We need a cargo quadcopter for a rental firm that lends machines to mountain huts, power-line crews and rescue teams. The people flying it won't own it. They'll land it crooked, grab whatever sticks out and shove it into a van, so a broken blade or leg has to be swapped on site with hand tools. Plan on 150 a year. I'd like to build it for under 5,000 euros without batteries.

It carries 8 kg. It belongs to the 1,000 mm wheelbase class with 24 inch folding propellers, because the firm's spares and landing boxes are built round that. Ready to fly without cargo it must stay under 14 kg, so one person can lift it. Blades spread, it lands on a 1.5 m square pad. Blades folded, it sits on a shelf 950 mm square with 550 mm of headroom. Their cargo boxes are 220 mm wide and 230 mm high, with four M4 screws on 110 x 140 mm, and slide in from the front or back. Their chargers suit 44.4 V packs. Hovering fully loaded it should draw no more than 2,800 W and last 15 minutes. It has to hover steadily, without the arms shaking, in rain and in air up to 45 C. The pilot needs to see ahead and straight down. Batteries get changed in gloves, with nothing that can fall in the snow. There must be a way to lock the motors before anyone reaches in, and a way to stop them from the handset.

We're a small machine shop that also routes sheet and bends metal. We can't lay up, cure or cut carbon fibre here, and we can pay for a handful of small moulds at most.

## Design

## What 8 kg asks of each rotor

The pieces in the model weigh 12.3 kg, batteries included, and I allow 0.5 kg for leads and the parts on the boards: 12.8 kg ready to fly. With cargo that is 20.8 kg, or 204 N: 51 N per rotor in hover. I size each rotor for 118 N, so total thrust is 4 × 118 / 204 = 2.3 times the loaded weight.

The other load cases are:
- the whole loaded weight on one skid tip
- a blade's pull at 6,000 rpm: 0.047 kg (estimated) centred at 130 mm gives about 2,410 N

## Fitting the pad and the shelf

The arms run at 45 degrees from two points 36 mm apart on the centre line. The motors stand 689 mm apart across and 725 mm fore and aft, 1,000 mm on the diagonal. The 610 mm propellers clear each other by about 80 mm and sweep 1,299 x 1,335 mm.

| Choice | Taken | Rejected, and why |
|---|---|---|
| Arms | Fixed | Folding: with blades folded inward the frame already measures about 782 x 817 mm, so it fits the shelf without four hinges that wear |
| Centre | Two 2 mm plates, 36 mm apart | One 4 mm plate: same weight, but about 270 times less stiff in bending (2 × 2 × 19² against 4³/12) |
| Landing gear | Two splayed legs with skids | Four corner legs: twice the sockets to make, and small feet that sink in snow |
| Batteries | Two 6S modules in series, 2 kg each | One 4 kg block: awkward in gloves |
| Camera | One, tilting 20 degrees up to 90 down | Two fixed ones: a second video feed |

The cargo face is 264 mm above the ground, and the legs are 254 mm apart at that height, so the box fits. Its M4 threads are blind posts, so no screw can reach a battery.

## Arms of bought carbon

Each arm is a 30 x 3 mm tube held in two bands 77.5 mm apart. At full thrust the front band carries 118 × 379.5 / 77.5 = 578 N and the rear one 460 N. Two identical milled halves make each clamp, so one milling program serves all eight.

The shop can't cut carbon, so the arms and centre plates are bought cut and drilled, in sizes in which tube and sheet are sold. Phenolic laminate would be cheaper, and strong enough in the arm: 118 N × 295 mm over a 1,565 mm³ section is 22 MPa. Its stiffness is poor. At 7 GPa the arm would bend about 6 mm, and with 0.94 kg at its end it would ring near 23 Hz, close to the flight controller's 21 Hz soft mount. That slow sway would get into the control loop.

Lengthwise carbon tube, at 100 GPa, bends about 0.4 mm and rings √(100 / 7) = 3.8 times as fast: at about 86 Hz in a rigid clamp, and 74 Hz where it can tilt in the clamp's two bands. That counts bending only. Lengthwise fibres resist shear at only about 5 GPa, which adds about 45% to the bend in the two bands: 74 / √1.45 gives about 62 Hz. The centre plates are carbon sheet, as laminate plates at 7 GPa would give under such stiff arms and could let them ring at rotor speed.

An aluminium tube of this size would ring at about 71 Hz in a rigid clamp and 61 Hz in the two bands, or 60 with shear. That is no clearer of the 66 Hz of loaded hover than carbon, and it would add 0.38 kg.

## Direct drive and a nylon propeller

Ideal hover power is 431 W per rotor. I assume a rotor figure of merit of 0.75.

| Case | Speed | Torque needed | Motor gives |
|---|---|---|---|
| Loaded hover | 3,945 rpm | 1.4 N m | 1.6 rated |
| Full thrust | 6,000 rpm | 3.2 N m | 3.2 peak |

At 44.4 V the motor turns 150 × 44.4 = 6,660 rpm unloaded, so it needs no gears. At 6,000 rpm only 4.4 V are left for losses, so full thrust needs a well-charged battery. Two 10 x 22 x 6 bearings sit in one bore. A wave washer pushes the lower outer ring up, and the upper bearing passes lift into the post's lip.

The firm will use up blades. Two moulds, one per hand, make 1,200 a year plus spares in glass-filled nylon. Milled metal blades would cost machine time every time. Nylon needs a thick eye: 26 mm across and 12 mm thick, round a bronze bush. The 8 mm pin is held at both ends. Half the pull on its 6 mm spigot, tapped M3, gives about 58 MPa. Posts on the hub stop the folding at 95 degrees.

The camera's 10 g sits about on its tilt axis. Even 10 mm off it needs 0.001 N m, against the servo's 0.06.

## Legs that come off by hand

A detent pin and a thumb screw hold each leg. The full weight on a skid tip puts 204 N × 286 mm = 58 N m into a 30 x 1.5 mm leg, about 64 MPa. A landing at twice the load puts 128 MPa into it. Laminate tube breaks at about 120, so the leg is 6061-T6, which bends only at about 240 and adds 0.1 kg to the pair. The skid sees 202 MPa beside its tee; a landing at twice the load would bend 6061 there, so it is 7075 tube. Foam sleeves take the first contact.

## Materials and processes at 150 a year

| Pieces | Material | Process and what it asks |
|---|---|---|
| Centre plates | Carbon sheet | Bought cut and drilled |
| Hatch, cage front | Phenolic laminate | Routed; inside corners suit the cutter |
| Arm tubes | Carbon, fibres lengthwise | Bought cut and drilled |
| Leg tubes | 6061-T6 | Sawn, drilled in a jig |
| Clamps, leg bridges, pods, leg sockets, enclosure | 6061-T6 | Milled, mostly from two sides |
| Stator posts, bell caps, tees, antenna bases, ring nuts | 6061-T6 | Turned |
| Hubs, straps | 7075-T6 | Milled |
| Skids; inner spacers | 7075-T6 | Sawn tube; turned |
| Tie bars; tube inserts | 6061-T6; PA6 | Laser cut; turned |
| Shafts; pins; bushes | 420 and 303 stainless; phosphor bronze | Turned; shafts hardened and ground |
| Blades; lenses | PA6-GF30; PC | Injection moulded |
| Cage, gate; keel, radio end plates | 5052-H32 | Laser cut; the first two bent |
| Radio case | 6063-T6 | Sawn from stock profile |
| Board guard, camera mount and cradle | PA12 | Nylon powder printing |
| Gaskets and pads | Foam, silicone | Laser cut |
| Skid caps, collars | EPDM | Moulded |
| Distribution, speed controller and lamp boards | FR4 | Soldered by reflow; plug-in connectors, terminals and leads by hand |

That makes five moulds. Housings stay milled because dies wouldn't pay back at this volume.

## Power, wiring and the two stops

Motor stators and magnet rings, bearings, batteries, flight controller, satellite receiver, radio, camera, servo and connectors are bought. Loaded hover takes 2,800 / 44.4 = 63 A, within the battery plugs' 110 A. Full thrust takes about 200 A, their limit for seconds.

Power and signal leads run inside the arms, and silicone bungs close the tubes' outer ends. Each pod holds its own speed controller over a thermal pad and cooling fins.

A latching two-pole switch under the frame cuts the enable feeds to all four motors. The handset pulls the same enable line to ground through the radio's switched output, independently of the flight controller.

## Building and servicing it

Motors, pods and propellers are built on the bench. The bottom plate is the jig: lower clamps, camera, bridges and distribution board go on first, then arms, upper clamps and the equipped top plate. The arms' plugs go in through the hatch; leg sockets, cage, enclosure, legs and propellers follow, and the batteries and gate come last.

A balanced propeller changes as a unit with four M3 screws. An arm slides out of the closed frame once its pin screw is out, the three clamp screws reached from below are slack and its leads are unplugged. For a battery change the gate stays on its hinge and its plunger stays in the gate.

## Check against the brief

| Target | Verdict |
|---|---|
| 8 kg cargo | Hover torque not yet shown: a 1.2 kg parachute raises it from 1.4 to 1.47 of the 1.6 N m rated, on an assumed figure of merit and before 45 C air warms the motor. Hover and full thrust are to be tested, a shortfall in either calls for a larger motor, and flight waits for the parachute and the arms' run-up |
| Wheelbase, propellers | Met: 1,000 mm, 24 inch |
| Under 14 kg | 12.8 kg estimated, which leaves 1.2 kg for the parachute it needs; to be weighed with it |
| Pad; shelf | Pad met: 1,335 mm; shelf met without the parachute and with the radio's two whips (not in the model) unscrewed: 817 mm, and 472 mm high, which leaves 78 mm for it |
| Cargo box and screws | Met |
| 44.4 V | Met in flight; **missed** on the firm's chargers, where the two 22.2 V modules need a series lead that the model doesn't have: its plug, and how the modules are kept balanced, have to be worked out with the firm |
| 2,800 W, 15 min | To be tested with the parachute aboard; without it the shafts already take 4 × 431 / 0.75 = 2,299 W. A parachute of 1.2 kg would make that 2,501 W, and 45 C air 2,628 W, which leaves only 6% for losses, so a miss is likely in such heat, and a lighter frame or a more efficient motor and blade has to be worked out before release. 977 Wh × 0.85 / 2,800 W gives 17.8 min |
| Steady hover | **Missed**: the arms ring somewhere from 62 to 74 Hz, well clear of the flight controller's 21 Hz soft mount, but the rotors turn at 66 Hz in loaded hover, and at 71 Hz in 45 C air with a 1.2 kg parachute |
| Rain, 45 C | To be tested |
| View ahead and down | Met by the tilt range, but a cargo box longer than about 290 mm would reach under the lens; how long are the firm's? |
| Field repair, gloved battery change | Met by layout; to be tried in gloves, and the hub screws need fresh threadlocker |
| Motor lock, remote stop | Provided; to be tested |
| Under 5,000 euros | Not costed: bought parts, machine time and moulds have to be added up before release; moulded blades and repeated clamps serve it, but carbon arms and plates and a parachute add to the price |

Loaded hover may lie right where the arms ring. Even if that is at 74 Hz, the rotors reach it at 1.27 times hover thrust, and at 1.09 times in 45 C air with a 1.2 kg parachute. A run-up in the real frame must show where the arms ring and how much they shake; unless they keep still in loaded hover and in gusts, they need a stiffer tube. I won't release loaded flights before that. Other weak spots:
- Full thrust uses all the motor's peak torque.
- The legs need a drop test.
- Nylon blades need an overspeed test when moist.
- One failed motor brings the machine down, so safety after such a failure is **missed**. It must carry a parachute that opens by itself and stops the other motors, and nobody may be beneath it in flight, since near the ground no parachute opens in time; its size and opening height have to be worked out and tested, and it counts against the 14 kg, the 2,800 W, the shelf's headroom and the price.

I haven't drawn the parachute into the model below, and I won't release it for flight until it is in.

design.py (build123d, millimetres) builds the pieces and their assembly, and ends with product, the parts list, where each made piece names the folder of its shop programs. Its other words: bodies: what moves as one, the first standing still; joins: how the copies of a body hold; joints: a tree, each at 0 in the pose drawn; stops: copies that meet at the end of a range; cables: drawn only; order: each copy with the way it comes from, and how far; show: about six seconds of the product at work; carries: the load of its use; yearly: how many are made in a year; spec: the ratings, loads, sizes and flows of such a product; drives: what moves each axis; tools: tool points with their payload; balances: it walks, flies, swims or balances. Part 1 of 4:

FILE: design.py
"""Carbon frame cargo quadcopter: 1,000 mm wheelbase, 24 inch folding propellers, 8 kg payload. The nose points to -y."""
from math import asin, atan2, cos, degrees, hypot, pi, radians, sin, sqrt, tan

from build123d import *


# ---- Threads and clearance holes
PITCH = {2: 0.4, 2.5: 0.45, 3: 0.5, 4: 0.7}
CLEAR = {2: 2.4, 2.5: 2.9, 3: 3.4, 4: 4.5}
CORNER, LEAD_IN = 3.5, 0.3  # inside corners that a 6 mm cutter leaves; chamfer of small pieces that go into a bore
SEAL_T, SEAL_GAP = 1.5, 1.2  # silicone sheet, and the gap that solid stops squeeze it to

# ---- Arms: x runs out along the arm, from one of two points on the centre line
ARM_Z, ARM_LENGTH, ARM_SHIFT = 377, 487, 18
ARM_ANGLES = (225, 315, 45, 135)
TUBE_D, TUBE_WALL = 30, 3
TUBE_BORE = TUBE_D - 2 * TUBE_WALL
TUBE_START, TUBE_END = 97, ARM_LENGTH - 50
ARM_PIN, ARM_PIN_HOLE = 107.5, 3.2  # the tip of a screw from below sets the length and roll of each arm
INSERT_BORE, INSERT_LENGTH, INSERT_RIM, INSERT_GROOVE = 20, 24, 2, (22, 4)  # keeps the clamp from crushing the tube; the groove clears that tip
BOND = 0.25  # play of a bonded spigot in a tube's raw bore
BUNG_D, BUNG_T, BUNG_X = TUBE_D + 2, 5, TUBE_END + 0.5  # squeezed by the pod beyond the tube's end: it stops rain inside and outside the tube
LEAD_GRIP, LEAD_SLIT = 0.4, 0.3  # leads with their plugs on are laid into the seals through slits, which the squeeze shuts
POWER_LEAD, PHASE_LEAD, SIGNAL_LEAD, SIGNAL_Z = 4, 3.6, 4, 6

# ---- Centre plates
PLATE_T, STACK = 2, 36
BELLY_Z, DECK_Z = ARM_Z - STACK / 2 - PLATE_T, ARM_Z + STACK / 2 + PLATE_T
PLATE_QUARTER = [(117, 49, 5), (127, 49, 6), (156, 135, 4), (117, 174, 10), (74, 161, 15), (45, 185, 15)]
POSTS = [(174, 29), (150, 32), (128, 51)]  # along and across the arm
POST_D, ACCESS_D, KEY_HOLE = 7, 7, 6
GROMMET, BOX_GROMMET = (12, 8, 16, 2, PLATE_T), (20, 15, 25, 2, PLATE_T)  # hole, bore, flange, its thickness, and the panel

# ---- Arm clamp: z = 0 is the tube's axis
SPLIT, SPLIT_EDGE, WING_TOP, WING_SKIN = 0.5, 0.7, 11, 3.5
FRONT_BAND, REAR_BAND = (178, 192), (100.5, 114.5)
CLAMP_HALF = [(FRONT_BAND[1], 28, 4), (112, 69, 5), (106, 57.5, 4), (141, 40, CORNER), (118, 26.5, 8), (REAR_BAND[0], 26.5, 3)]
WINDOW_HALF = [(FRONT_BAND[0], 20, CORNER), (150, 25.5, 8), (REAR_BAND[1], 20, CORNER)]
WING_STEP = 121
RELIEF_HALF = [(FRONT_BAND[0], 32.4, CORNER), (WING_STEP, 61.6, CORNER), (WING_STEP, 42, 4), (REAR_BAND[1], 34, 4)]
HUMP_FOOT = 16
CLAMP_SCREWS = [(185, 21), (ARM_PIN, 21), (114, 61)]
CLAMP_SEAT, CLAMP_COUNTERBORE = 7.5, 6
TIE_T, TIE_W = 3, 10
DOWEL_D, DOWEL_BORE, DOWEL_LENGTH, DOWEL_SEAT, DOWEL_PASS = 5, 3.3, 8, 4.5, 5.3  # hollow dowels round the wing screws locate halves, tie bars and bridges
DOWEL_DRILL = (4.8, DOWEL_SEAT + 0.6)  # ahead of the reamer


def on_plate(along, across):
    """Where a point of the rear right arm lies on the centre plates."""
    return (along - across) / sqrt(2), ARM_SHIFT + (along + across) / sqrt(2)


def four(x, y):
    return [(x, y), (-x, y), (-x, -y), (x, -y)]


def pair(x, y):
    return [(x, y), (-x, y)]


def both_sides(points):
    return [(x, s * y) for x, y in points for s in (1, -1)]


def circle_of(radius, angles):
    return [(radius * cos(radians(a)), radius * sin(radians(a))) for a in angles]


TIE_HOLE, EAR_HOLE = on_plate(*CLAMP_SCREWS[2]), on_plate(CLAMP_SCREWS[2][0], -CLAMP_SCREWS[2][1])
POST_HOLES = [p for post in both_sides(POSTS) for p in four(*on_plate(*post))]
ARM_PINS = four(*on_plate(ARM_PIN, 0))
HATCH_Y, HATCH, HATCH_T, HATCH_OPENING, HATCH_HOLES = -12.5, (140, 75, 5), 4, (120, 59, 14), four(65, 32)  # over every plug of the distribution board
FOAM_T, FOAM_GAP, FOAM_W = 3, 2, 4  # gaskets of the hatch and the board's guard, of closed-cell foam, squeezed by a third
HATCH_LAND, HATCH_GROOVE = 1, 5  # from the opening's edge to the gasket's groove, and its width

# ---- Motor pod: origin on the motor's axis at the height of the tube's, x outward
POD_R, POD_TOP, POD_BOTTOM, POD_SPLIT = 38, 13, 17, SEAL_GAP / 2
ROOM_R, ROOM_ROOF, ROOM_FLOOR, PASSAGE = 35.5, 10.5, 6.5, 10
NOSE_R, NOSE_HALF, NOSE_TOP, NOSE_CORNER = 49, 21, 10, 2  # its top slopes down from the pod's rim
SOCKET_END, SOCKET_TOP, SOCKET_FOOT, SOCKET_SLOPE, SLOPE_END = -90, 17.5, 17.3, 30, -38
LEDGE_Z, LEDGE_HALF, EAR_HALF, EAR_SPAN = 5, 19.5, 25, (-87, -64)
SADDLE_END, SADDLE_FILLET = -44, 4
EAR_SCREWS, NOSE_SCREWS = both_sides([(-69, 20.8), (-82, 20.8)]), both_sides([(39, 17)])
NOSE_SEAT, NOSE_COUNTERBORE, NOSE_THREAD, NOSE_STOP_D = 6, 5, 6.5, 4.6
POD_PIN, PIN_D, PIN_LENGTH, PIN_GRIP = -62, 3, 8, 0.02
FIN_SLOTS, FIN_SLOT_W, FIN_ROOT = [-27 + 4.4 * k for k in range(12)], 3, 8
LENS_R, LENS_BAND, LENS_PLAY = 46.5, 4, 0.1
LENS_GATE_X, LENS_GATE, VESTIGE_POCKET = LENS_R + 0.6, (1, 2.5), (3, 2, 0.8)  # a pocket in the floor under the lens takes its gate's vestige: between centres, wide, deep
LAMP_HALF, LAMP_BACK, LAMP_FLOOR, LAMP_ROOF = 13, 33, 14, 7.5
WEEP_AT, WEEP_D = (37, 0), 1.5  # at the pod's lowest point: it drains, and lets a cooling pod breathe
LAMP_X, LAMP_SLOT, LAMP_SLOT_DEPTH, LAMP_W = 40.5, 2, 1.5, 19
GASKET_END, GASKET_PRESS = -61, 0.5  # its edges press on the bung and the tube
MOTOR_SCREWS = circle_of(15, (45, 135, 225, 315))  # four M4 on a 30 mm circle
PHASE_TERMINALS, TERMINAL, TERMINAL_PINS = [(24.2, y) for y in (-10.3, 0, 10.3)], (7, 3), four(2.93, 2.93)  # M3 screw terminals on the controller
LUG_W, LUG_T, LUG_REACH, LUG_BARREL = 6, 0.8, 12, (4.2, 6)
PHASE_R, PHASE_ANGLE, PHASE_PITCH, PHASE_SLOT, PHASE_SEAL_T, PHASE_SEAL_GRIP = 25, 300, 6.5, 7, 3, 0.8  # a slot in the roof passes the leads with their lugs
# The motor's leads lie in a service loop over the controller: 90 to 100 from lug to roof, of which 60 let the pod's halves lie side by side
PHASE_LOOPS = [  # for each lead: the x of its first bend, the corners of its loop, and the height from which it rises
    (-1.5, [(-3.5, 20, 5), (-38, -2.5, 8.5), (-13.5, -13, 2.5)], 3.5),
    (2.5, [(-4, 15.5, 2), (-64, 6, 5), (-10.5, -9.5, 3.5)], 3.5),
    (5.5, [(-1, 8, 8), (-19.5, -0.5, 8), (-8, -32.5, 5)], 2),
]
BOARD_T = 1.6
HEAT_PAD_T, HEAT_PAD_GAP = 2.5, 2.2
ESC_LUG, ESC_LUG_R, ESC_LUG_CLEAR = 6, 31, 2  # the board stands on three lugs of the pod, and its copper keeps clear of them
ESC_R, ESC_Z = 34.8, HEAT_PAD_GAP - ROOM_FLOOR
ESC_SCREWS, ESC_THREAD = [(-31, 0), (25, 20), (25, -20)], 7.5
ESC_SUPPLY, ESC_SIGNAL, ESC_LAMP = both_sides([(-27.5, 7.5)]), (-19, 0), both_sides([(31.5, 4)])
LAMP_PADS = pair(4, 5)

# ---- Motor, in the pod's frame
BEARING_BORE, BEARING_D, BEARING_W, INNER_RING_D, OUTER_RING_BORE = 10, 22, 6, 13.8, 14.4  # 6900-ZZ C3
BALL_D, BALL_PLAY = 3.2, 0.04
BEARING_SEAT, JOURNAL_D = BEARING_D + 0.02, BEARING_BORE + 0.005  # H7 and k5: the upper outer ring is bonded, the lower one slides
# The preload washer pushes the lower outer ring up, the way of the lift: that bearing always carries 30 N, the upper one 26 N and the thrust.
PRELOAD_WASHER, HINGE_WASHER = (21.6, 17.8, 0.3, 1.2), (14, 8.2, 0.15, 0.6)  # wave washers: outside, bore, sheet, working height
BEARING_Z, SHOULDER_D = (17.7, 32), 19.5
PILOT_D, PILOT_BORE, PILOT_TOP = BEARING_D - 0.08, 17.5, BEARING_Z[0] - PRELOAD_WASHER[3]
STATOR_BORE, STATOR_D, STATOR_Z, STATOR_H, SLOTS, POLES = 38, 62, 19, 18, 24, 28
POST_TOP, POST_FLANGE_D, LIGHTENING_D, POST_THREAD = 39.5, 41, 5, 9
LIGHTENING_HOLES = circle_of(15, (0, 90, 180, 270))
BELL_D, RING_BORE, RING_Z, RING_EDGE, MAGNET_T = 72, 68, (15, 40), 0.7, 2.5
CAP_EDGE, CAP_TOP, CAP_FLAT_D, CAP_UNDER, CAP_SPIGOT, CAP_BORE = 44, 48, 30, 41, 37.2, 13
FAN_VANES, FAN_GAP, FAN_START, FAN_TOP, FAN_D = 16, 8, 24, 43, 70  # vanes under the cap draw air up through the windings, and throw it out under the crown's edge
PUTTY_R, PUTTY_GROOVE = 16.5, (4, 2.5)  # a groove under the cap holds the balancing putty: wide and deep
SHAFT_HEAD_D, SHAFT_HEAD_H, SHAFT_THREAD = 16, 2, 9
SHAFT_FOOT, SHAFT_SHOULDER = BEARING_Z[0] + 0.3, BEARING_Z[1] + BEARING_W  # the foot ends short, so that the washer clamps the inner rings
HUB_SCREWS = circle_of(11.5, (45, 135, 225, 315))  # four M3 on a 23 mm circle

# ---- Folding propeller, in the pod's frame
PIVOT, HUB_R, HUB_END_R, HUB_TOP, HUB_PLAY = 26.5, 16, 9.5, 52.5, 0.3
HUB_SEAT, HUB_COUNTERBORE, STOP_X, STOP_HALF = HUB_TOP - 1, 6.5, (8.5, 13), 4.5
FLANK_Y, FLANK_SLOPE = 10, 30
# A blade pulls with 2,410 N at 6,000 rpm. It is coned up from its eye, so that the pull cancels the lift's moment there to 0.4 N m (0.9 in a gust).
# The bush's edge then sees 43 MPa, 81 in the proof at twice the pull, and 19 in loaded hover (26 in a gust); the moist nylon bears 100.
ROOT_R, ROOT_T = 13, 12
ROOT_NECK, DRAFT, TIP_HOLLOW = 10.5, 1, (16, 14, -7.5)  # of the hollow tip: radius, and its centre beyond the tip and across
ROOT_GATE = (3.5, 6)  # wide and high, at the root's end
ROOT_POCKETS, ROOT_POCKET = [(7.8, -8.2), (12, 0), (7.8, 8.2)], (22, 3.5, 7.5)  # the neck is cored from below: where each pocket starts; its end, width and depth
BUSH_D, BUSH_BORE, BUSH_COLLAR, BUSH_PROUD = 14, 8.05, (15, 3), 0.2  # moulded into the eye, with a knurled collar; the washers bear on its ends
PIVOT_D, PIVOT_GRIP, PIVOT_HEAD, PIVOT_SPIGOT, PIVOT_THREAD = 8, 0.03, (10, 2), (6, 3), 7  # pressed into the hub from below; it pilots the strap
SHIM_T, WASHER_T, WASHER_D = 0.5, 1, 17  # a wave washer and shim under the bush give the hinge its friction, and a PTFE washer over it takes the lift
BUSH_Z, BUSH_LENGTH = HUB_TOP + HINGE_WASHER[3] + SHIM_T, ROOT_T + 2 * BUSH_PROUD
ROOT_Z, STRAP_Z = BUSH_Z + BUSH_PROUD, BUSH_Z + BUSH_LENGTH + WASHER_T
STRAP_T, STRAP_R, STRAP_WAIST, NOTCH_HALF, RIB_HALF, RIB_FOOT, RIB_H = 2, 10.5, 5, 11.6, 35, 5.5, 2.5
FOLD = round(degrees(atan2(STOP_HALF, STOP_X[1] - PIVOT) - asin(ROOT_R / hypot(STOP_HALF, PIVOT - STOP_X[1]))) - 0.1, 1)
# Radius; leading edge y, z; trailing edge y, z (z of the flat face, over the root's); thickness; thickness of the two edges.
BLADE_ROWS = [
    (PIVOT + ROOT_NECK, ROOT_R, 0, -ROOT_R, 0, ROOT_T, ROOT_T),
    (46, 13.5, 4, -15.5, 2.2, 8, 6.2),
    (56, 14.5, 7, -20.5, 1.8, 5.3, 2.4),
    (70, 16, 10, -25.5, 0, 4.6, 1.1),
    (90, 18, 12, -27, -1.6, 4.3, 0.9),
    (120, 20, 12.8, -26, -1.2, 4.2, 0.9),
    (157, 21, 12.5, -24, 0.5, 3.9, 0.9),
    (193, 20.5, 11.6, -22.5, 2.4, 3.5, 0.9),
    (230, 18.5, 10.5, -20, 3.9, 3.1, 0.9),
    (262, 14.5, 9.2, -18, 4.6, 2.6, 0.9),
    (285, 8.5, 8.2, -17, 5.2, 2.1, 0.9),
    (304.5, -1, 7.2, -16, 5.6, 1.5, 0.9),
]
BLADE_SECTIONS = 34

# ---- Landing gear: z runs up the leg
LEG_SPLAY, SKID_X, SLEEVE_D = 20, 232, 40
SKID_Z, SKID_D, SKID_WALL, SKID_HALF, SLEEVE_LENGTH = SLEEVE_D / 2, 16, 2, 286, 185
LEG_REACH = (BELLY_Z - SKID_Z) / cos(radians(LEG_SPLAY))
LEG_X = SKID_X - LEG_REACH * sin(radians(LEG_SPLAY))
TEE_D, TEE_TOP, TEE_RIM_D, TEE_SPIGOT, TEE_HOLLOW, TEE_WEB = 28, 54, 31, 25, 23, 25
TEE_EYE, TEE_TAPER, TEE_PIN = 10.5, 32, 20  # it tapers to an eye round the skid, 9.5 above the ground, so that the foam takes a landing
TEE_WEEP, TEE_WEEP_Z = 3, TEE_WEB + 1.2  # drains the leg at the lowest point of the tee's hollow
LEG_LENGTH, LEG_WALL, SLIP = 295, 1.5, 0.1
LEG_BORE = TUBE_D - 2 * LEG_WALL
LEG_STOP = TEE_TOP + LEG_LENGTH - LEG_REACH
KEY_D, KEY_GRIP, KEY_HOLE_D, KEY_Z = 6, 50, 6.15, -25  # a detent pin through socket and leg: it can neither drop out nor twist
LEG_SCREWS, LEG_THREAD = both_sides([(95, 20.5), (111, 20.5)]), 11
LEG_HEAD_HALF = [(19, 10, 8), (12, 24.8, 4), (-22, 24.8, 4)]
LEG_HEAD_Z, LEG_BOSS_Z, LEG_MOUTH, LEG_SLEEVE_D, LUG_HALF = -16, -32, -58, 36, 10
THUMB_AT, THUMB_SEAT_D, SLIT_W, SLIT_D, SLIT_END = (20.6, -48), 10, 1.5, 40, (30.5, -50)
CROSS_CUT_Z = -38  # frees the slit half of the sleeve: about 150 N of the thumb screw closes its play
BRIDGE_X, BRIDGE_HALF, BRIDGE_WINDOW = (91, 115), 24.5, (20, 31)
CAP_D, CAP_T, CAP_R, CAP_STEM = 39, 3, 1.5, 12  # a cap at the outer end of each sleeve, and a collar like it at the inner

# ---- Avionics enclosure
BOX_Y, BOX_L, BOX_W, BOX_R, BOX_H = -95.5, 217, 87, 19, 60
BOX_WALL, BOX_FLANGE, BOX_FLANGE_T = 2, 13, 1.5
LID_H, LID_CHAMFER, LID_SPIGOT, LID_RING, LID_PLAY, LID_LEAD_IN, LID_SKIN = 5, 4, 3, 2, 0.2, 0.6, 2.5
BOX_Z, LID_Z = DECK_Z + SEAL_GAP, DECK_Z + BOX_H - LID_H
LID_SEAL_T, LID_SEAL_GAP = 2, 1.4  # foam
DECK_SEAL_T = 2  # closed-cell foam, soft enough for the thin deck to squeeze between its screws
WALL_H, BOX_FOOT_D = LID_Z - LID_SEAL_GAP - BOX_Z, 6
BOX_SCREWS = four(50, 35) + pair(100, 0)  # they hold the wall on the deck, from inside
LID_LUG, LID_LUG_H, LID_SCREWS = (6, 36), 12, pair(12, -7.5)  # a lug at each end of the lid takes two screws from outside
WALL_RIB_W, WALL_RIB_OUT, WALL_RIB_COVE, WALL_RIB_TOP = 3, 4, 11, WALL_H - LID_LUG_H  # upright ribs inside stiffen the wall, and end under the lid's lugs
SIDE_RIBS, END_RIBS = [(34 * k, 0) for k in range(-2, 3)], pair(14, 0)  # along each wall, clear of the screws
GROOVES, GROOVE_PITCH, GROOVE_W, GROOVE_DEPTH, GROOVE_HALF, END_GROOVE_HALF = 12, 5.6, 3, 0.8, 98.5, 94
PILOT_AT, PILOT_SIZE, PILOT_HOLES = (-38, BOX_Y), (60, 40, 16), four(24, 25)
RTK_AT, RTK_SIZE, RTK_HOLES, MODULE_BASE = (51, BOX_Y), (36, 40, 12), four(13, 25), (60, 2)
DAMPER, DAMPER_D, DAMPER_NECK, DAMPER_HEAD = 8, 10, 6, 8  # hollow silicone balls of 0.3 N/mm: the flight controller swings at 21 Hz, the rotors turn at 50 to 100
BOX_GROMMET_AT = (12.5, BOX_Y)  # it passes the plugs, opens downward, and lets the barometer breathe

# ---- Radio case and antennas
RADIO_Y, RADIO_L, RADIO_W, RADIO_H, RADIO_WALL, RADIO_PAD, RADIO_EDGE, END_T = 80.5, 140, 107, 30, 1.8, 6.5, 1.5, 2
END_SCREWS = four(RADIO_W / 2 - 3.5, RADIO_H / 2 - 3.5)
MODEM_Y, MODEM_SIZE, MODEM_HOLES = -1.5, (64, 76, 16), four(26, 33)
RADIO_JACKS, RADIO_GROMMET, GROMMET_ROOM = pair(47, 3.5), (44, -10.5), 17
SMA_D, SMA_HOLE, SMA_THREAD, SMA_PITCH = 6.35, 6.5, 10, 0.706  # SMA bulkhead jack, 1/4-36; the radio's two whips are screwed on for flight
SMA_NUT_H, SMA_RECESS = 1.8, 2.2
ANTENNA_Y, ANTENNA_H, ANTENNA_D, ANTENNA_FOOT_D, ANTENNA_FOOT_H = 162, 75, 26, 31, 32
BASE_D, BASE_H, BASE_FLOOR, BASE_THREAD, BASE_STUD, BASE_BORE, RING_NUT_H = 35.5, 22, (1, 4), 20, 11, 14, 9

# ---- Battery cage: z = 0 is the underside of the bottom plate
CAGE_HALF, CAGE_DEPTH, CAGE_Y, CAGE_T, CAGE_BEND = 69, 82, (-95, 107), 1.5, 1.5
FLANGE_X, FLANGE_HALF, CAGE_HANGERS = 83, 80, four(77, 72) + pair(77, 0)
FRONT_TAB, FRONT_TAB_Z, FRONT_SCREWS = 55.5, (-75, -7), pair(60.5, -16) + pair(60.5, -56)
CAGE_FRONT, CAGE_REAR = CAGE_Y[0] - CAGE_BEND - CAGE_T, CAGE_Y[1] + CAGE_BEND + CAGE_T
PAYLOAD_POSTS, PAYLOAD_POST = four(55, 70), (7.12, 12, 7)  # payload face: four M4 on 110 x 140, in blind posts that no screw can pass into a battery; across, long, thread
CLINCH = {3: (4.2, 6.3, 1.5), 4: (5.4, 7.9, 2)}  # shank, body, height
SIDE_HEXES, SIDE_HEX_AF = [(-68 + 45 * k, -CAGE_DEPTH / 2) for k in range(4)], 38
FLOOR_WINDOWS, FLOOR_WINDOW = [p for y in (-56, 6, 68) for p in pair(25, y)], (36, 44, 6)
PANEL_TOP, HEX_AF, HEX_PITCH, HEX_Z = -2.5, 30, 39, -37
PANEL_SLOTS, SLOT_Z, SLOT_H = [(19.6, 30.4), (49.3, 11.5)], -66.5, 8
GATE_H, GATE_T, GATE_Z, GATE_BEND, GATE_SWING = 24, 3, -46, 4, 170  # hinged on the left, and locked on the right by a sprung plunger
HINGE_L, HINGE_W, HINGE_T, HINGE_KNUCKLE, HINGE_PIN, HINGE_HOLES = 40, 25, 1, 4.2, 2.2, both_sides([(7.5, 13)])
HINGE_X, HINGE_TAB, GATE_FACE = -CAGE_HALF, 84, CAGE_REAR + GATE_T
LATCH_D, LATCH_PIN, LATCH_TRAVEL, LATCH_THREAD, LATCH_HEX, LATCH_KNOB = 8, 4, 4, 15, (10, 5), (18, 17)
LATCH_Y, LATCH_HOLE, LATCH_SEAT = 95, 4.4, 8.2
KEEPER_X, KEEPER_END = CAGE_HALF + 2 * CAGE_BEND + CAGE_T, LATCH_Y - 6  # a hem outside the wall takes the plunger, whose tip ends 1 mm short of the unbroken wall
TONGUE_X, TONGUE_END = KEEPER_X + 0.5 + LATCH_THREAD, LATCH_Y - 10  # the gate's bent end, which carries the plunger
PACK_SIZE, PACK_GAP, PACK_LEAD_Z, PACK_HANDLE = (63.5, 197, 75), 3, -25, (40, 24, 8, 4)  # 6S 22 Ah of semi-solid cells; its handle: wide, deep, high, thick
MAT_T, PAD_SIZE, PAD_Z, SIDE_PAD_T, TOP_PAD_T, END_PAD_T = 2, (104, 12), -12, 2, 3, 8  # the packs slide in with 0.5 of play; only the end pads are squeezed, by a third, as the gate shuts
KEEL_T, KEEL_L, KEEL_H, KEEL_TENON, KEEL_TENONS = 2, 170, 14, 16, pair(62, 0)  # gives each pack its lane
PACK_X, PACK_Y, PACK_Z = (PACK_SIZE[0] + PACK_GAP) / 2, (CAGE_FRONT + CAGE_REAR) / 2, BELLY_Z - CAGE_DEPTH + CAGE_T + MAT_T
MAIN_AT, MAIN_BODY, MAIN_NOSE, MAIN_POLES, MAIN_GRIP = pair(16, 173), (27, 14), (24, 11), 6, 24  # the batteries' QS8 sockets lie on the bottom plate, mouths aft
MAIN_LENGTH, MAIN_FOOT, MAIN_THREADS = 20, 5, pair(8, 0)
MAIN_Z = BELLY_Z + PLATE_T + MAIN_FOOT + MAIN_BODY[1] / 2

# ---- Distribution board
SPACER = 5
PDB_Z, PDB_HALF, PDB_HOLES = BELLY_Z + PLATE_T + SPACER, [(42, -94, 2), (42, 48, 2), (27.5, 64, 2)], pair(37.5, 33) + pair(37.5, -54)
PDB_TOP = PDB_Z + BOARD_T
XT60_MOUTH, XT60_PINS, XT60_BODY, XT60_NOSE, XT60_POLES, XT60_GRIP = 42, 26.6, (16, 8.4), (13.6, 6.4), 3.6, 8
XT60_AT = [(180, HATCH_Y - 11), (0, HATCH_Y - 11), (0, HATCH_Y + 11), (180, HATCH_Y + 11)]  # for each arm, the way its socket faces and its y
PDB_LEADS, PDB_SIGNALS = [(x, 56) for x in (-16.2, -5.4, 5.4, 16.2)], [(-28, -38), (28, -38), (28, 13), (-28, 13)]
PDB_PILOT, PDB_SUPPLY, PDB_BACKUP, PDB_PAYLOAD = (11, -38), (11, -28), (11, -18), (-8, -18)
PDB_SERVO, PDB_CAMERA, PDB_RADIO = (-4, -38), (-15, -38), (14, 9)
PDB_STOPS, PDB_THERMISTORS = [(14, -8.5), (4, -8.5)], [(-16, -0.5), (-7, -0.5)]
PLUG_GRIP, PLUG_H = 0.06, 4.2  # how tight the power plugs sit; height of the boards' latching signal sockets, JST GH
BATTERY_LEAD, PAIR_LEAD, COAX = 6, 2.5, 1.8
BATTERY_LEAD_Z, THERMISTOR_X, THERMISTOR_Z = PDB_TOP + BATTERY_LEAD / 2, (-10.8, 10.8), PDB_TOP + 8

# ---- Stop switch: under the bottom plate, behind the right leg, where a hand stays below the frame and the rotors
BUTTON_AT, BUTTON_HOLE, BUTTON_PITCH, BUTTON_LENGTH, BUTTON_NUT = (96, 42), 16, 1, 22, (19, 2.5)
STOP_LEAD_PITCH, STOP_LEAD_Z = 3, DECK_Z - 6.5

# ---- Guard: a wall from plate to plate round the distribution board, its plugs and the grommets
GUARD_Z, GUARD_H, GUARD_WALL, GUARD_R = BELLY_Z + PLATE_T, STACK - FOAM_GAP, 1.5, 6
GUARD_X, GUARD_Y, GUARD_ALONG = 84, (-116, 122), TUBE_START - INSERT_RIM - 0.5  # its slanted sides stand just short of the arm tubes
GUARD_PORT, GUARD_DRAIN = INSERT_BORE + 2, (11, 4)  # a port faces each tube, and passes its plugs; the drains at its foot bridge the cage's nuts
GUARD_STRAP, GUARD_BOSS, LEAD_PLAY = 10, 7, 0.4
COAX_X, COAX_Z = 18, DECK_Z - 9.5

# ---- Camera, on the four holes in the nose of the bottom plate; tilted up, it sees past the plate to 45 degrees
NOSE_Y, TILT_Y, TILT_Z, TILT_RANGE = -152, -154, 337, (-20, 90)
CAMERA, CAMERA_LENS, CAMERA_SCREWS = 19, (13, 10), pair(6, 0)
MOUNT_SCREWS, MOUNT_T, MOUNT_PILOT = [(x, NOSE_Y + y) for x, y in four(14, 14)], 4, 1.7
ISOLATOR, MOUNT_NUT = (6, 4, 9, 1.5, 1.5), (4, 4, 8, 1)  # the mount hangs in four grommets, on sleeve nuts: barrel, its length, head and its height
MOUNT_Z = BELLY_Z - (MOUNT_NUT[1] - ISOLATOR[4]) / 2
SERVO_CASE, SERVO_AXIS, SERVO_EARS, SERVO_HOLES = (22.8, 12.2), 6.1, 32.3, 27.8  # 13 g micro servo
SERVO_UP, SERVO_DOWN, SERVO_EAR_T, SERVO_COLLAR, SPLINE_D, SPLINE_H = 6.8, 15.9, 2.5, (11.6, 4), 4.8, 3
CRADLE_T, SPLINE_X, SPLINE_HOLE = 2.5, 13.5, 4.72
SERVO_X = SPLINE_X + SPLINE_H + SERVO_COLLAR[1] + SERVO_UP
SERVO_MID = SERVO_AXIS - SERVO_CASE[0] / 2
BELLY_GROMMETS, SERVO_LEAD_X = pair(-24, -106), 41.5  # for the camera's lead and the servo's

UP, DOWN = (Align.CENTER, Align.CENTER, Align.MIN), (Align.CENTER, Align.CENTER, Align.MAX)
CUT = Mode.SUBTRACT


# ======== Sketches and features that the pieces share

def outline(corners):
    """A face through corners (x, y), or (x, y, radius) where they are rounded."""
    with BuildSketch() as face:
        with BuildLine():
            Polyline(*[c[:2] for c in corners], close=True)
        make_face()
        for x, y, radius in (c for c in corners if len(c) > 2):
            fillet(face.vertices().sort_by_distance((x, y, 0))[0], radius)
    return face.sketch


def about_x(half):
    return half + [(x, -y, *r) for x, y, *r in reversed(half)]


def about_y(half):
    return half + [(-x, y, *r) for x, y, *r in reversed(half)]


def nearest(vertices, points):
    return [vertices.sort_by_distance((x, y, 0))[0] for x, y in points]


def layer(sketch, low, high, mode=Mode.ADD, plane=Plane.XY):
    """Extrudes a sketch from one height to another."""
    extrude(plane.offset(low) * sketch, amount=high - low, dir=plane.z_dir, mode=mode)


def turned(profile):
    """Revolves a profile of (radius, z) about z."""
    revolve(Plane.XZ * outline(profile), Axis.Z)


def drill(points, d, depth, plane=Plane.XY):
    """Holes that go down from the plane."""
    with Locations(plane), Locations(*points):
        Cylinder(d / 2, depth, align=DOWN, mode=CUT)


def tap_drill_depth(d, depth):
    return depth + 3 * PITCH[d]


def tap(points, d, depth, plane=Plane.XY):
    """Blind threads, with the core hole three pitches deeper."""
    drill(points, d, depth, plane)
    drill(points, d - PITCH[d], tap_drill_depth(d, depth), plane)


def level(z):
    return Plane.XY.offset(z)


def under(z):
    """A plane at that height that is worked on from below, with x as it is and y mirrored."""
    return Plane((0, 0, z), x_dir=(1, 0, 0), z_dir=(0, 0, -1))


def shifted(points, by):
    return [(x + by[0], y + by[1]) for x, y in points]


def perforated(sketch, holes):
    with BuildSketch() as face:
        add(sketch)
        for points, d in holes:
            with Locations(*points):
                Circle(d / 2, mode=CUT)
    return face.sketch


def rounded_box(length, width, radius, at=(0, 0)):
    return outline([(x, y, radius) for x, y in shifted(four(length / 2, width / 2), at)])


def hexagon(across_flats, at, radius):
    return outline([(x, y, radius) for x, y in shifted(circle_of(across_flats / sqrt(3), range(30, 390, 60)), at)])


def flat_piece(sketch, thickness):
    with BuildPart() as piece:
        layer(sketch, 0, thickness)
    return piece.part


def ring(d, bore, length):
    with BuildPart() as piece:
        Cylinder(d / 2, length, align=UP)
        Hole(bore / 2)
    return piece.part


# ======== Centre frame

SHARED_HOLES = [(POST_HOLES + ARM_PINS, CLEAR[3]), (LEG_SCREWS + [(-x, y) for x, y in LEG_SCREWS], CLEAR[4])]
DECK_NUTS = shifted(BOX_SCREWS, (0, BOX_Y))
DECK_DAMPERS, DECK_RADIO = shifted(PILOT_HOLES, PILOT_AT) + shifted(RTK_HOLES, RTK_AT), shifted(MODEM_HOLES, (0, RADIO_Y + MODEM_Y))
HATCH_SCREWS = shifted(HATCH_HOLES, (0, HATCH_Y))
DECK_GROMMET = (RADIO_GROMMET[0], RADIO_Y + RADIO_GROMMET[1])
MAIN_SCREWS = [p for x, y in MAIN_AT for p in shifted(MAIN_THREADS, (x, y))]
CLAMP_KEYHOLES = [p for along, across in CLAMP_SCREWS for p in four(*on_plate(along, across))[::2] + four(*on_plate(along, -across))[1::2]]


def plate_outline():
    return outline(about_x(about_y(PLATE_QUARTER)))


def top_plate_sketch():
    with BuildSketch() as face:
        add(perforated(plate_outline(), SHARED_HOLES + [
            (DECK_RADIO, CLEAR[3]), (DECK_DAMPERS, DAMPER_NECK), ([BOX_GROMMET_AT], BOX_GROMMET[0]), ([DECK_GROMMET], GROMMET[0]),
            (both_sides([(0, ANTENNA_Y)]), BASE_THREAD + 0.2), (HATCH_SCREWS + DECK_NUTS, CLINCH[3][0])]))
        add(rounded_box(*HATCH_OPENING, (0, HATCH_Y)), mode=CUT)
    return face.sketch


def bottom_plate_sketch():
    return perforated(plate_outline(), SHARED_HOLES + [
        (PDB_HOLES + MAIN_SCREWS + MOUNT_SCREWS, CLEAR[3]), (BELLY_GROMMETS, GROMMET[0]), (CAGE_HANGERS, CLINCH[4][0]), ([BUTTON_AT], BUTTON_HOLE + 0.2),
        (DECK_RADIO[:2], ACCESS_D),  # for the radio's rear screws
        (CLAMP_KEYHOLES, KEY_HOLE)])  # with these screws slack and its pin screw out, an arm pulls out of the closed frame


def make_top_plate():
    return flat_piece(top_plate_sketch(), PLATE_T)


def make_bottom_plate():
    return flat_piece(bottom_plate_sketch(), PLATE_T)


def hatch_loop(beyond=0):
    """The middle line of the hatch's gasket, or a line so far outside it."""
    (length, width, radius), out = HATCH_OPENING, HATCH_LAND + HATCH_GROOVE / 2 + beyond
    return rounded_box(length + 2 * out, width + 2 * out, radius + out)


def hatch_band(width):
    with BuildSketch() as face:
        add(hatch_loop(width / 2))
        add(hatch_loop(-width / 2), mode=CUT)
    return face.sketch


def make_hatch():
    """Its groove faces the deck: the hatch is screwed down hard, and the groove's depth sets the gasket's squeeze."""
    with BuildPart() as hatch:
        layer(perforated(rounded_box(*HATCH), [(HATCH_HOLES, CLEAR[3])]), 0, HATCH_T)
        layer(hatch_band(HATCH_GROOVE), HATCH_T - FOAM_GAP, HATCH_T, CUT)
    return hatch.part


def make_hatch_gasket():
    return flat_piece(hatch_band(FOAM_W), FOAM_T)


def guard_outline(inset=0):
    x, slant, radius = GUARD_X - inset, ARM_SHIFT + (GUARD_ALONG - inset) * sqrt(2), GUARD_R - inset
    front, rear = GUARD_Y[0] + inset, GUARD_Y[1] - inset
    return outline(about_y([(slant + front, front, radius), (x, x - slant, radius), (x, slant - x, radius), (slant - rear, rear, radius)]))


def guard_band(width):
    with BuildSketch() as face:
        add(guard_outline())
        add(guard_outline(width), mode=CUT)
    return face.sketch


def make_board_guard():
    """The board stands on its two straps. The batteries' leads are threaded through its rear wall before they are soldered; the others lie in notches under the gasket."""
    rear = Plane.XZ.offset(FOAM_W - GUARD_Y[1])
    notches = [((COAX_X, y), (COAX + LEAD_PLAY, 3 * FOAM_W), COAX_Z - COAX) for y in GUARD_Y]
    notches += [((GUARD_X, BUTTON_AT[1]), (3 * FOAM_W, STOP_LEAD_PITCH + PAIR_LEAD + LEAD_PLAY), STOP_LEAD_Z - PAIR_LEAD / 2 - LEAD_PLAY)]
    with BuildPart() as guard:
        layer(guard_band(GUARD_WALL), 0, GUARD_H)
        layer(guard_band(FOAM_W), GUARD_H - GUARD_WALL, GUARD_H)
        with Locations(*[(0, y) for _, y in PDB_HOLES[::2]]):
            Box(2 * GUARD_X - GUARD_WALL, GUARD_STRAP, GUARD_WALL, align=UP)
        with Locations(*PDB_HOLES):
            Cylinder(GUARD_BOSS / 2, SPACER, align=UP)
            Hole(CLEAR[3] / 2)
        for arm in ARMS:
            drill([(0, 0)], GUARD_PORT, 2 * FOAM_W, Plane(Pos(0, 0, -GUARD_Z) * arm * Plane.YZ.offset(TUBE_START).location))
        drill(CAGE_HANGERS[:4], *GUARD_DRAIN, under(0))
        drill([(x, BATTERY_LEAD_Z - GUARD_Z) for x, _ in PDB_LEADS], BATTERY_LEAD + LEAD_PLAY, FOAM_W, rear)
        drill([(x, THERMISTOR_Z - GUARD_Z) for x in THERMISTOR_X], PAIR_LEAD + LEAD_PLAY, FOAM_W, rear)
        for place, size, floor in notches:
            with Locations((*place, floor - GUARD_Z)):
                Box(*size, GUARD_H, align=UP, mode=CUT)
    return guard.part


def make_guard_gasket():
    return flat_piece(guard_band(FOAM_W), FOAM_T)


def make_clamp_half():
    """Two like halves grip a tube; each takes screw heads on one side and has their threads on the other."""
    top, slope = STACK / 2, STACK / 2 - WING_TOP
    with BuildPart() as clamp:
        layer(outline(about_x(CLAMP_HALF)), SPLIT / 2, WING_TOP)
        chamfer(clamp.faces().sort_by(Axis.Z)[0].edges(), SPLIT_EDGE)
        layer(outline(about_y([(HUMP_FOOT, WING_TOP), (HUMP_FOOT - slope, top)])), REAR_BAND[0], FRONT_BAND[1], plane=Plane.YZ)
        layer(outline(about_x(WINDOW_HALF)), 0, top, CUT)
        with Locations(level(WING_TOP)), Locations(*both_sides(POSTS)):
            Cylinder(POST_D / 2, top - WING_TOP, align=UP)
        layer(outline(about_x(RELIEF_HALF)), 0, WING_TOP - WING_SKIN, CUT)
        with Locations(*both_sides([(WING_STEP - 15, 60)])):
            Box(30, 36, TIE_T, mode=CUT)  # seats of the tie bar and the leg bridge
        with Locations((ARM_LENGTH / 2, 0, 0)):
            Cylinder(TUBE_D / 2, ARM_LENGTH, rotation=(0, 90, 0), mode=CUT)
        drill(both_sides(POSTS) + CLAMP_SCREWS + [(ARM_PIN, 0)], 3, top, level(top))
        heads = [(x, -y) for x, y in CLAMP_SCREWS]
        drill(heads, CLEAR[3], WING_TOP, level(WING_TOP))
        drill(heads, CLAMP_COUNTERBORE, WING_TOP - CLAMP_SEAT, level(WING_TOP))
        drill(heads[2:], DOWEL_D - PIN_GRIP, DOWEL_SEAT, level(DOWEL_SEAT))
        drill(heads[2:], *DOWEL_DRILL, level(DOWEL_DRILL[1]))
        drill(CLAMP_SCREWS[2:], DOWEL_D + SLIP, DOWEL_SEAT, level(DOWEL_SEAT))
    return clamp.part


def tie_bar_sketch():
    with BuildSketch() as face:
        SlotCenterToCenter(2 * TIE_HOLE[0], TIE_W)
    return perforated(face.sketch, [(pair(TIE_HOLE[0], 0), DOWEL_PASS)])


def make_tie_bar():
    return flat_piece(tie_bar_sketch(), TIE_T)


def bridge_block():
    return rounded_box(BRIDGE_X[1] - BRIDGE_X[0], 2 * BRIDGE_HALF, 4, (sum(BRIDGE_X) / 2, 0))


def bridge_window():
    return rounded_box(*BRIDGE_WINDOW, 4.5, (sum(BRIDGE_X) / 2, 0))


def bridge_ears():
    (x, y), w = EAR_HOLE, TIE_W / 2
    return outline(about_x([(BRIDGE_X[1], y - w, 4.5), (x + 4.5, y - w, 4), (x + 4.5, y + w, 4), (BRIDGE_X[1] - 9, y + w, 8),
                            (BRIDGE_X[1] - 9, BRIDGE_HALF, 4.5), (BRIDGE_X[0], BRIDGE_HALF, 4)]))


def make_leg_bridge():
    """Stands between the plates over a leg, and joins the front and rear clamps"""
    with BuildPart() as bridge:
        layer(bridge_block(), -STACK / 2, STACK / 2)
        layer(bridge_ears(), -TIE_T / 2, TIE_T / 2)
        layer(bridge_window(), -STACK / 2, STACK / 2, CUT)
        with Locations(*LEG_SCREWS):
            Hole(CLEAR[4] / 2)
        with Locations(*both_sides([EAR_HOLE])):
            Hole(DOWEL_PASS / 2)
    return bridge.part


def make_arm_tube():
    with BuildPart() as tube:
        with BuildSketch(Plane.YZ.offset(TUBE_START)):
            Circle(TUBE_D / 2)
            Circle(TUBE_BORE / 2, mode=CUT)
        extrude(amount=TUBE_END - TUBE_START)
        drill([(ARM_PIN, 0)], ARM_PIN_HOLE, TUBE_D, level(TUBE_D / 2))
        drill([(ARM_LENGTH + POD_PIN, 0)], PIN_D + 0.1, TUBE_D / 2, level(TUBE_D / 2))
    return tube.part


INSERT_R = (TUBE_BORE - BOND) / 2
INSERT_OUTSIDE = [(INSERT_R - 0.5, INSERT_LENGTH), (INSERT_R, INSERT_LENGTH - 0.5), (INSERT_R, 0), (TUBE_D / 2 - 0.5, 0), (TUBE_D / 2 - 0.5, -INSERT_RIM)]


def make_tube_insert():
    with BuildPart() as insert:
        turned(INSERT_OUTSIDE + [(INSERT_BORE / 2, -INSERT_RIM), (INSERT_BORE / 2, INSERT_LENGTH)])
        with Locations((0, 0, ARM_PIN - TUBE_START - INSERT_GROOVE[1] / 2)):
            add(ring(TUBE_D, *INSERT_GROOVE), mode=CUT)
    return insert.part


def lead_seal(sketch, leads, d, way):
    """Holes that grip the leads, each with a slit to the edge."""
    with BuildSketch() as face:
        add(sketch)
        for at, angle in zip(leads, way):
            with Locations(Pos(*at) * Rot(0, 0, angle)):
                Circle((d - LEAD_GRIP) / 2, mode=CUT)
                Rectangle(BUNG_D, LEAD_SLIT, align=(Align.MIN, Align.CENTER), mode=CUT)
    return face.sketch


def make_lead_bung():
    """Across the tube's outer end: x is the arm's y, and y its z."""
    leads = [(y, ESC_Z + BOARD_T + POWER_LEAD / 2) for _, y in ESC_SUPPLY] + [(0, SIGNAL_Z)]
    with BuildSketch() as face:
        Circle(BUNG_D / 2)
    return flat_piece(lead_seal(face.sketch, leads, POWER_LEAD, (-90, -90, 90)), BUNG_T)


# ======== Motor pod

def on_circle(radius, y):
    return sqrt(radius ** 2 - y ** 2)


def pod_body(nose=True):
    with BuildSketch() as face:
        if nose:
            Circle(NOSE_R)
            Rectangle(NOSE_R, 2 * NOSE_HALF, align=(Align.MIN, Align.CENTER), mode=Mode.INTERSECT)
        Circle(POD_R)
        if nose:
            fillet(nearest(face.vertices(), both_sides([(on_circle(POD_R, NOSE_HALF), NOSE_HALF)])), CORNER)
            fillet(nearest(face.vertices(), both_sides([(on_circle(NOSE_R, NOSE_HALF), NOSE_HALF)])), NOSE_CORNER)
    return face.sketch


def pod_core(nose=True):
    """The body with the root of the tube socket."""
    with BuildSketch() as face:
        add(pod_body(nose))
        Rectangle(-SOCKET_END, 2 * SOCKET_FOOT, align=(Align.MAX, Align.CENTER))
        fillet(nearest(face.vertices(), both_sides([(-on_circle(POD_R, SOCKET_FOOT), SOCKET_FOOT)])), CORNER)
    return face.sketch


def pod_outline():
    with BuildSketch() as face:
        add(pod_body())
        add(outline(about_x([(0, LEDGE_HALF), (EAR_SPAN[1], LEDGE_HALF, CORNER), (EAR_SPAN[1] - 1.5, EAR_HALF, 2.5), (EAR_SPAN[0], EAR_HALF, 3), (SOCKET_END, SOCKET_FOOT)])))
        fillet(nearest(face.vertices(), both_sides([(-on_circle(POD_R, LEDGE_HALF), LEDGE_HALF)])), 10)
    return face.sketch


def pod_room():
    """Room for the controller, and the leads' passage to the tube."""
    with BuildSketch() as face:
        Circle(ROOM_R)
        add(outline(about_x([(0, PASSAGE), (SADDLE_END - 4, PASSAGE, CORNER)])))
    return face.sketch


def pad_well(play=0):
    """The floor under the controller, which stands on three lugs."""
    radius, half = ROOM_R - play, ESC_LUG / 2 + play
    with BuildSketch() as face:
        Circle(radius)
        for x, y in ESC_SCREWS:
            with Locations(Rot(0, 0, degrees(atan2(y, x))) * Pos(ESC_LUG_R + ESC_LUG, 0)):
                SlotCenterToCenter(2 * ESC_LUG, 2 * half, mode=CUT)
        feet = [p for x, y in ESC_SCREWS for p in circle_of(radius, [degrees(atan2(y, x) + s * asin(half / radius)) for s in (1, -1)])]
        fillet(nearest(face.vertices(), feet), 3.2 - play)
    return face.sketch


def lamp_room():
    return outline(about_x([(LENS_R - 0.5, LAMP_HALF, CORNER), (ROOM_R - 8, LAMP_HALF, CORNER)]))


def lamp_well():
    return outline(about_x([(NOSE_R + 6, LAMP_HALF), (LAMP_BACK, LAMP_HALF, CORNER)]))


def lamp_slot():
    with BuildSketch() as face:
        with Locations((LAMP_X, 0)):
            SlotCenterToCenter(LAMP_W, LAMP_SLOT, rotation=90)
    return face.sketch

PHASE_PLACE, PHASE_HOLES = Rot(0, 0, PHASE_ANGLE) * Pos(PHASE_R, 0), [(0, k * PHASE_PITCH) for k in (-1, 0, 1)]


def phase_slot(place=PHASE_PLACE, grip=0):
    with BuildSketch() as face:
        with Locations(place):
            SlotCenterToCenter(2 * PHASE_PITCH, PHASE_SLOT + grip, rotation=90)
    return face.sketch


def make_lead_seal():
    return flat_piece(lead_seal(phase_slot(Location(), PHASE_SEAL_GRIP), PHASE_HOLES, PHASE_LEAD, (0, 180, 0)), PHASE_SEAL_T)


def lens_rebate():
    with BuildSketch() as face:
        Circle(NOSE_R + 1)
        Circle(LENS_R, mode=CUT)
        Rectangle(NOSE_R + 2, 2 * NOSE_HALF + 2, align=(Align.MIN, Align.CENTER), mode=Mode.INTERSECT)
    return face.sketch


def shape_socket(side):
    """The socket's two slopes with their run-outs, and the seat of the tube; side is 1 above the axis, -1 below."""
    high = SOCKET_TOP + 1 - LEDGE_Z
    wide = high * tan(radians(SOCKET_SLOPE))
    for y in (SOCKET_FOOT, -SOCKET_FOOT):
        layer(outline([(y, side * LEDGE_Z), (y + wide, side * (LEDGE_Z + high)), (y - wide, side * (LEDGE_Z + high))]), SOCKET_END - 1, SLOPE_END, CUT, Plane.YZ)
        with Locations(Plane((SLOPE_END, y, side * LEDGE_Z), x_dir=(-1, 0, 0), z_dir=(0, 0, side))):
            Cone(0, wide, high, align=UP, mode=CUT)
    end = SADDLE_END + SADDLE_FILLET
    revolve(outline([(SOCKET_END - 1, 0), (end, 0), (end, TUBE_D / 2, SADDLE_FILLET), (SOCKET_END - 1, TUBE_D / 2)]), Axis.X, mode=CUT)


NOSE_SLOPE, SOCKET_RAMP = (POD_TOP - NOSE_TOP) / (NOSE_R - POD_R), SOCKET_TOP - POD_TOP


def make_pod_top():
    with BuildPart() as pod:
        layer(pod_outline(), POD_SPLIT, LEDGE_Z)
        layer(pod_core(), LEDGE_Z, POD_TOP)
        layer(pod_core(nose=False), POD_TOP, SOCKET_TOP)
        with Locations(level(POD_TOP)):
            Cone(POD_R, POD_R + SOCKET_RAMP, SOCKET_RAMP, align=UP, mode=CUT)  # the socket ramps down to the rim
            Cylinder(PILOT_D / 2, PILOT_TOP - POD_TOP, align=UP)  # centres the stator post, and seats the preload washer
            Cylinder(PILOT_BORE / 2, PILOT_TOP - POD_TOP, align=UP, mode=CUT)
        slope = [(POD_R, POD_TOP), (NOSE_R + 1, POD_TOP), (NOSE_R + 1, NOSE_TOP - NOSE_SLOPE)]
        revolve(Rot(0, 0, -45) * (Plane.XZ * outline(slope)), Axis.Z, 90, mode=CUT)
        shape_socket(1)
        layer(pod_room(), 0, ROOM_ROOF, CUT)
        layer(lamp_room(), 0, LAMP_ROOF, CUT)
        layer(lamp_slot(), 0, LAMP_ROOF + LAMP_SLOT_DEPTH, CUT)
        drill(MOTOR_SCREWS, CLEAR[4], POD_TOP, level(POD_TOP))
        layer(phase_slot(), 0, POD_TOP, CUT)
        drill(EAR_SCREWS, CLEAR[3], LEDGE_Z, level(LEDGE_Z))
        drill([(POD_PIN, 0)], PIN_D - PIN_GRIP, SOCKET_TOP, level(SOCKET_TOP))
        with Locations(*NOSE_SCREWS):
            Cylinder(NOSE_STOP_D / 2, SEAL_GAP)  # stops that stand through the gasket
        tap(NOSE_SCREWS, 2.5, NOSE_THREAD + SEAL_GAP, under(-POD_SPLIT))
    return pod.part


def make_pod_bottom():
    with BuildPart() as pod:
        layer(pod_outline(), -LEDGE_Z, -POD_SPLIT)
        layer(pod_core(), -POD_BOTTOM, -LEDGE_Z)
        shape_socket(-1)
        with Locations(level(-FIN_ROOT)), Locations(*[(x, 0) for x in FIN_SLOTS]):
            Box(FIN_SLOT_W, 3 * POD_R, POD_BOTTOM, align=DOWN, mode=CUT)
        layer(pod_room(), ESC_Z, 0, CUT)
        layer(pad_well(), -ROOM_FLOOR, ESC_Z, CUT)
        layer(lamp_room(), -LENS_BAND, 0, CUT)
        layer(lamp_well(), -LAMP_FLOOR, 0, CUT)
        layer(lamp_slot(), -LAMP_FLOOR - LAMP_SLOT_DEPTH, 0, CUT)
        with BuildSketch(level(-LAMP_FLOOR)), Locations((LENS_GATE_X, 0)):
            SlotCenterToCenter(*VESTIGE_POCKET[:2], rotation=90)
        extrude(amount=-VESTIGE_POCKET[2], mode=CUT)
        layer(lens_rebate(), -LENS_BAND, 0, CUT)
        drill(EAR_SCREWS, 3, LEDGE_Z)
        drill(NOSE_SCREWS, CLEAR[2.5], POD_BOTTOM)
        drill(NOSE_SCREWS, NOSE_COUNTERBORE, POD_BOTTOM, level(-NOSE_SEAT))
        tap(ESC_SCREWS, 2.5, ESC_THREAD, level(ESC_Z))
        drill([WEEP_AT], WEEP_D, POD_BOTTOM)
    return pod.part


def pod_gasket_sketch():
    edge = TUBE_D / 2 - GASKET_PRESS
    with BuildSketch() as face:
        add(pod_outline())
        add(pod_room(), mode=CUT)
        add(lamp_room(), mode=CUT)
        add(outline(about_x([(SADDLE_END, edge), (GASKET_END, edge), (GASKET_END, POD_R), (SOCKET_END - 1, POD_R)])), mode=CUT)
    return perforated(face.sketch, [(NOSE_SCREWS, NOSE_STOP_D + 0.4)])


def make_pod_gasket():
    return flat_piece(pod_gasket_sketch(), SEAL_T)


def make_lens():
    band, foot = -LENS_BAND, LENS_PLAY - LAMP_FLOOR
    with BuildPart() as lens:
        layer(pod_body(), -POD_BOTTOM, 0)
        with Locations(level(-POD_BOTTOM)):
            Cylinder(LENS_R + LENS_PLAY / 2, POD_BOTTOM, align=UP, mode=CUT)
        tee = [(LAMP_HALF - LENS_PLAY, foot), (LAMP_HALF - LENS_PLAY, band), (NOSE_HALF, band), (NOSE_HALF, -POD_SPLIT)]
        layer(outline(about_y(tee)), 0, NOSE_R + 1, Mode.INTERSECT, Plane.YZ)
    return lens.part


def esc_sketch():
    with BuildSketch() as face:
        Circle(ESC_R)
    return perforated(face.sketch, [(ESC_SCREWS, 2.7)])


def make_esc_board():
    """Its supply and lamp leads are soldered in on the bench; the thermal pad insulates what stands out underneath."""
    return flat_piece(perforated(esc_sketch(), [(ESC_SUPPLY, 3), (PHASE_TERMINALS, 3.2), ([p for at in PHASE_TERMINALS for p in shifted(TERMINAL_PINS, at)], 1.85)]), BOARD_T)


def make_thermal_pad():
    return flat_piece(pad_well(play=0.6), HEAT_PAD_T)


LAMP_LOW, LAMP_HIGH = -LAMP_FLOOR - LAMP_SLOT_DEPTH, LAMP_ROOF + LAMP_SLOT_DEPTH - 0.2


def make_lamp_board():
    return flat_piece(outline(about_y([(LAMP_W / 2, LAMP_LOW), (LAMP_W / 2, LAMP_HIGH)])), BOARD_T)


# ======== Motor

POST_R, LIP_Z = STATOR_BORE / 2 - 0.02, BEARING_Z[1] + BEARING_W
POST_OUTSIDE = [(POST_R - 0.5, POST_TOP), (POST_R, POST_TOP - 0.5), (POST_R, STATOR_Z), (POST_FLANGE_D / 2, STATOR_Z), (POST_FLANGE_D / 2, POD_TOP)]
POST_INSIDE = [(BEARING_SEAT / 2 + 0.5, POD_TOP), (BEARING_SEAT / 2, POD_TOP + 0.5), (BEARING_SEAT / 2, LIP_Z), (SHOULDER_D / 2, LIP_Z), (SHOULDER_D / 2, POST_TOP)]


def make_stator_post():
    with BuildPart() as post:
        turned(POST_OUTSIDE + POST_INSIDE)
        tap(MOTOR_SCREWS, 4, POST_THREAD, under(POD_TOP))
        drill(LIGHTENING_HOLES, LIGHTENING_D, POST_TOP, level(POST_TOP))
    return post.part


BEARING_GAP = BEARING_Z[1] - BEARING_Z[0] - BEARING_W
INNER_SPACER = (13, BEARING_BORE + 0.2, BEARING_GAP)


def spacer_outside(d, length):
    return [(d / 2 - LEAD_IN, length), (d / 2, length - LEAD_IN), (d / 2, 0)]


def ball_row(play=0, mode=Mode.ADD):
    with Locations(level(BEARING_W / 2)):
        Torus((BEARING_D + BEARING_BORE) / 4, BALL_D / 2 + play, mode=mode)


def make_outer_ring():
    """With its two shields."""
    with BuildPart() as outer:
        add(ring(BEARING_D, OUTER_RING_BORE, BEARING_W))
        ball_row(BALL_PLAY, CUT)
    return outer.part


def make_inner_ring():
    with BuildPart() as inner:
        add(ring(INNER_RING_D, BEARING_BORE, BEARING_W))
        ball_row()
    return inner.part


def make_inner_spacer():
    d, bore, length = INNER_SPACER
    with BuildPart() as spacer:
        turned(spacer_outside(d, length) + [(bore / 2, 0), (bore / 2, length)])
    return spacer.part


SPIGOT_R = RING_BORE / 2 - 0.02
CAP_CROWN = [(CAP_FLAT_D / 2, CAP_TOP), (BELL_D / 2 - LEAD_IN, CAP_EDGE), (BELL_D / 2, CAP_EDGE - LEAD_IN)]
CROWN_SLOPE = (CAP_TOP - CAP_EDGE) / (CAP_CROWN[1][0] - CAP_CROWN[0][0])
CAP_SEAT = [(SPIGOT_R - 0.4, CAP_SPIGOT), (SPIGOT_R, CAP_SPIGOT + 0.4), (SPIGOT_R, RING_Z[1]), (FAN_D / 2, RING_Z[1]), (FAN_D / 2, FAN_TOP), (BELL_D / 2, FAN_TOP)]
CAP_INSIDE = [(SPIGOT_R - 2, CAP_SPIGOT), (SPIGOT_R - 2, CAP_UNDER, 0.5), (CAP_BORE / 2, CAP_UNDER), (CAP_BORE / 2, CAP_TOP - 0.5), (CAP_BORE / 2 + 0.5, CAP_TOP)]


def make_bell_cap():
    with BuildPart() as cap:
        turned(CAP_CROWN + CAP_SEAT[::-1] + CAP_INSIDE)
        with BuildSketch(level(FAN_TOP)):
            with PolarLocations(FAN_START + BELL_D / 8, FAN_VANES):
                SlotCenterToCenter(BELL_D / 4, FAN_GAP)
        extrude(amount=CAP_SPIGOT - FAN_TOP, mode=CUT)
        with BuildSketch(level(CAP_UNDER)):
            Circle(PUTTY_R + PUTTY_GROOVE[0] / 2)
            Circle(PUTTY_R - PUTTY_GROOVE[0] / 2, mode=CUT)
        extrude(amount=PUTTY_GROOVE[1], mode=CUT)
        drill(HUB_SCREWS, 3, CAP_TOP, level(CAP_TOP))
    return cap.part


SEAT_R, JOURNAL_R, HEAD_R = CAP_BORE / 2 + 0.015, JOURNAL_D / 2, SHAFT_HEAD_D / 2 - 0.015
SHAFT_PROFILE = [(JOURNAL_R - 0.5, SHAFT_FOOT), (JOURNAL_R, SHAFT_FOOT + 0.5), (JOURNAL_R, SHAFT_SHOULDER), (SEAT_R - 0.3, SHAFT_SHOULDER), (SEAT_R, SHAFT_SHOULDER + 0.3),
                 (SEAT_R, CAP_TOP), (HEAD_R, CAP_TOP), (HEAD_R, CAP_TOP + SHAFT_HEAD_H - 0.5), (HEAD_R - 0.5, CAP_TOP + SHAFT_HEAD_H)]


def make_motor_shaft():
    """Its head takes the lift from the bell cap and centres the hub."""
    with BuildPart() as shaft:
        turned([(0, SHAFT_FOOT)] + SHAFT_PROFILE + [(0, CAP_TOP + SHAFT_HEAD_H)])
        tap([(0, 0)], 4, SHAFT_THREAD, under(SHAFT_FOOT))
    return shaft.part


def make_stator_stack():
    with BuildPart() as stack:
        with BuildSketch(level(STATOR_Z)):
            Circle(STATOR_BORE / 2 + 2.5)
            with PolarLocations(0, SLOTS):
                add(outline(about_x([(STATOR_D / 2 - 0.2, 3.2), (STATOR_D / 2 - 1.2, 3.2), (STATOR_D / 2 - 1.2, 1.5), (STATOR_BORE / 2 + 1, 1.5)])))
            Circle(STATOR_BORE / 2, mode=CUT)
        extrude(amount=STATOR_H)
    return stack.part
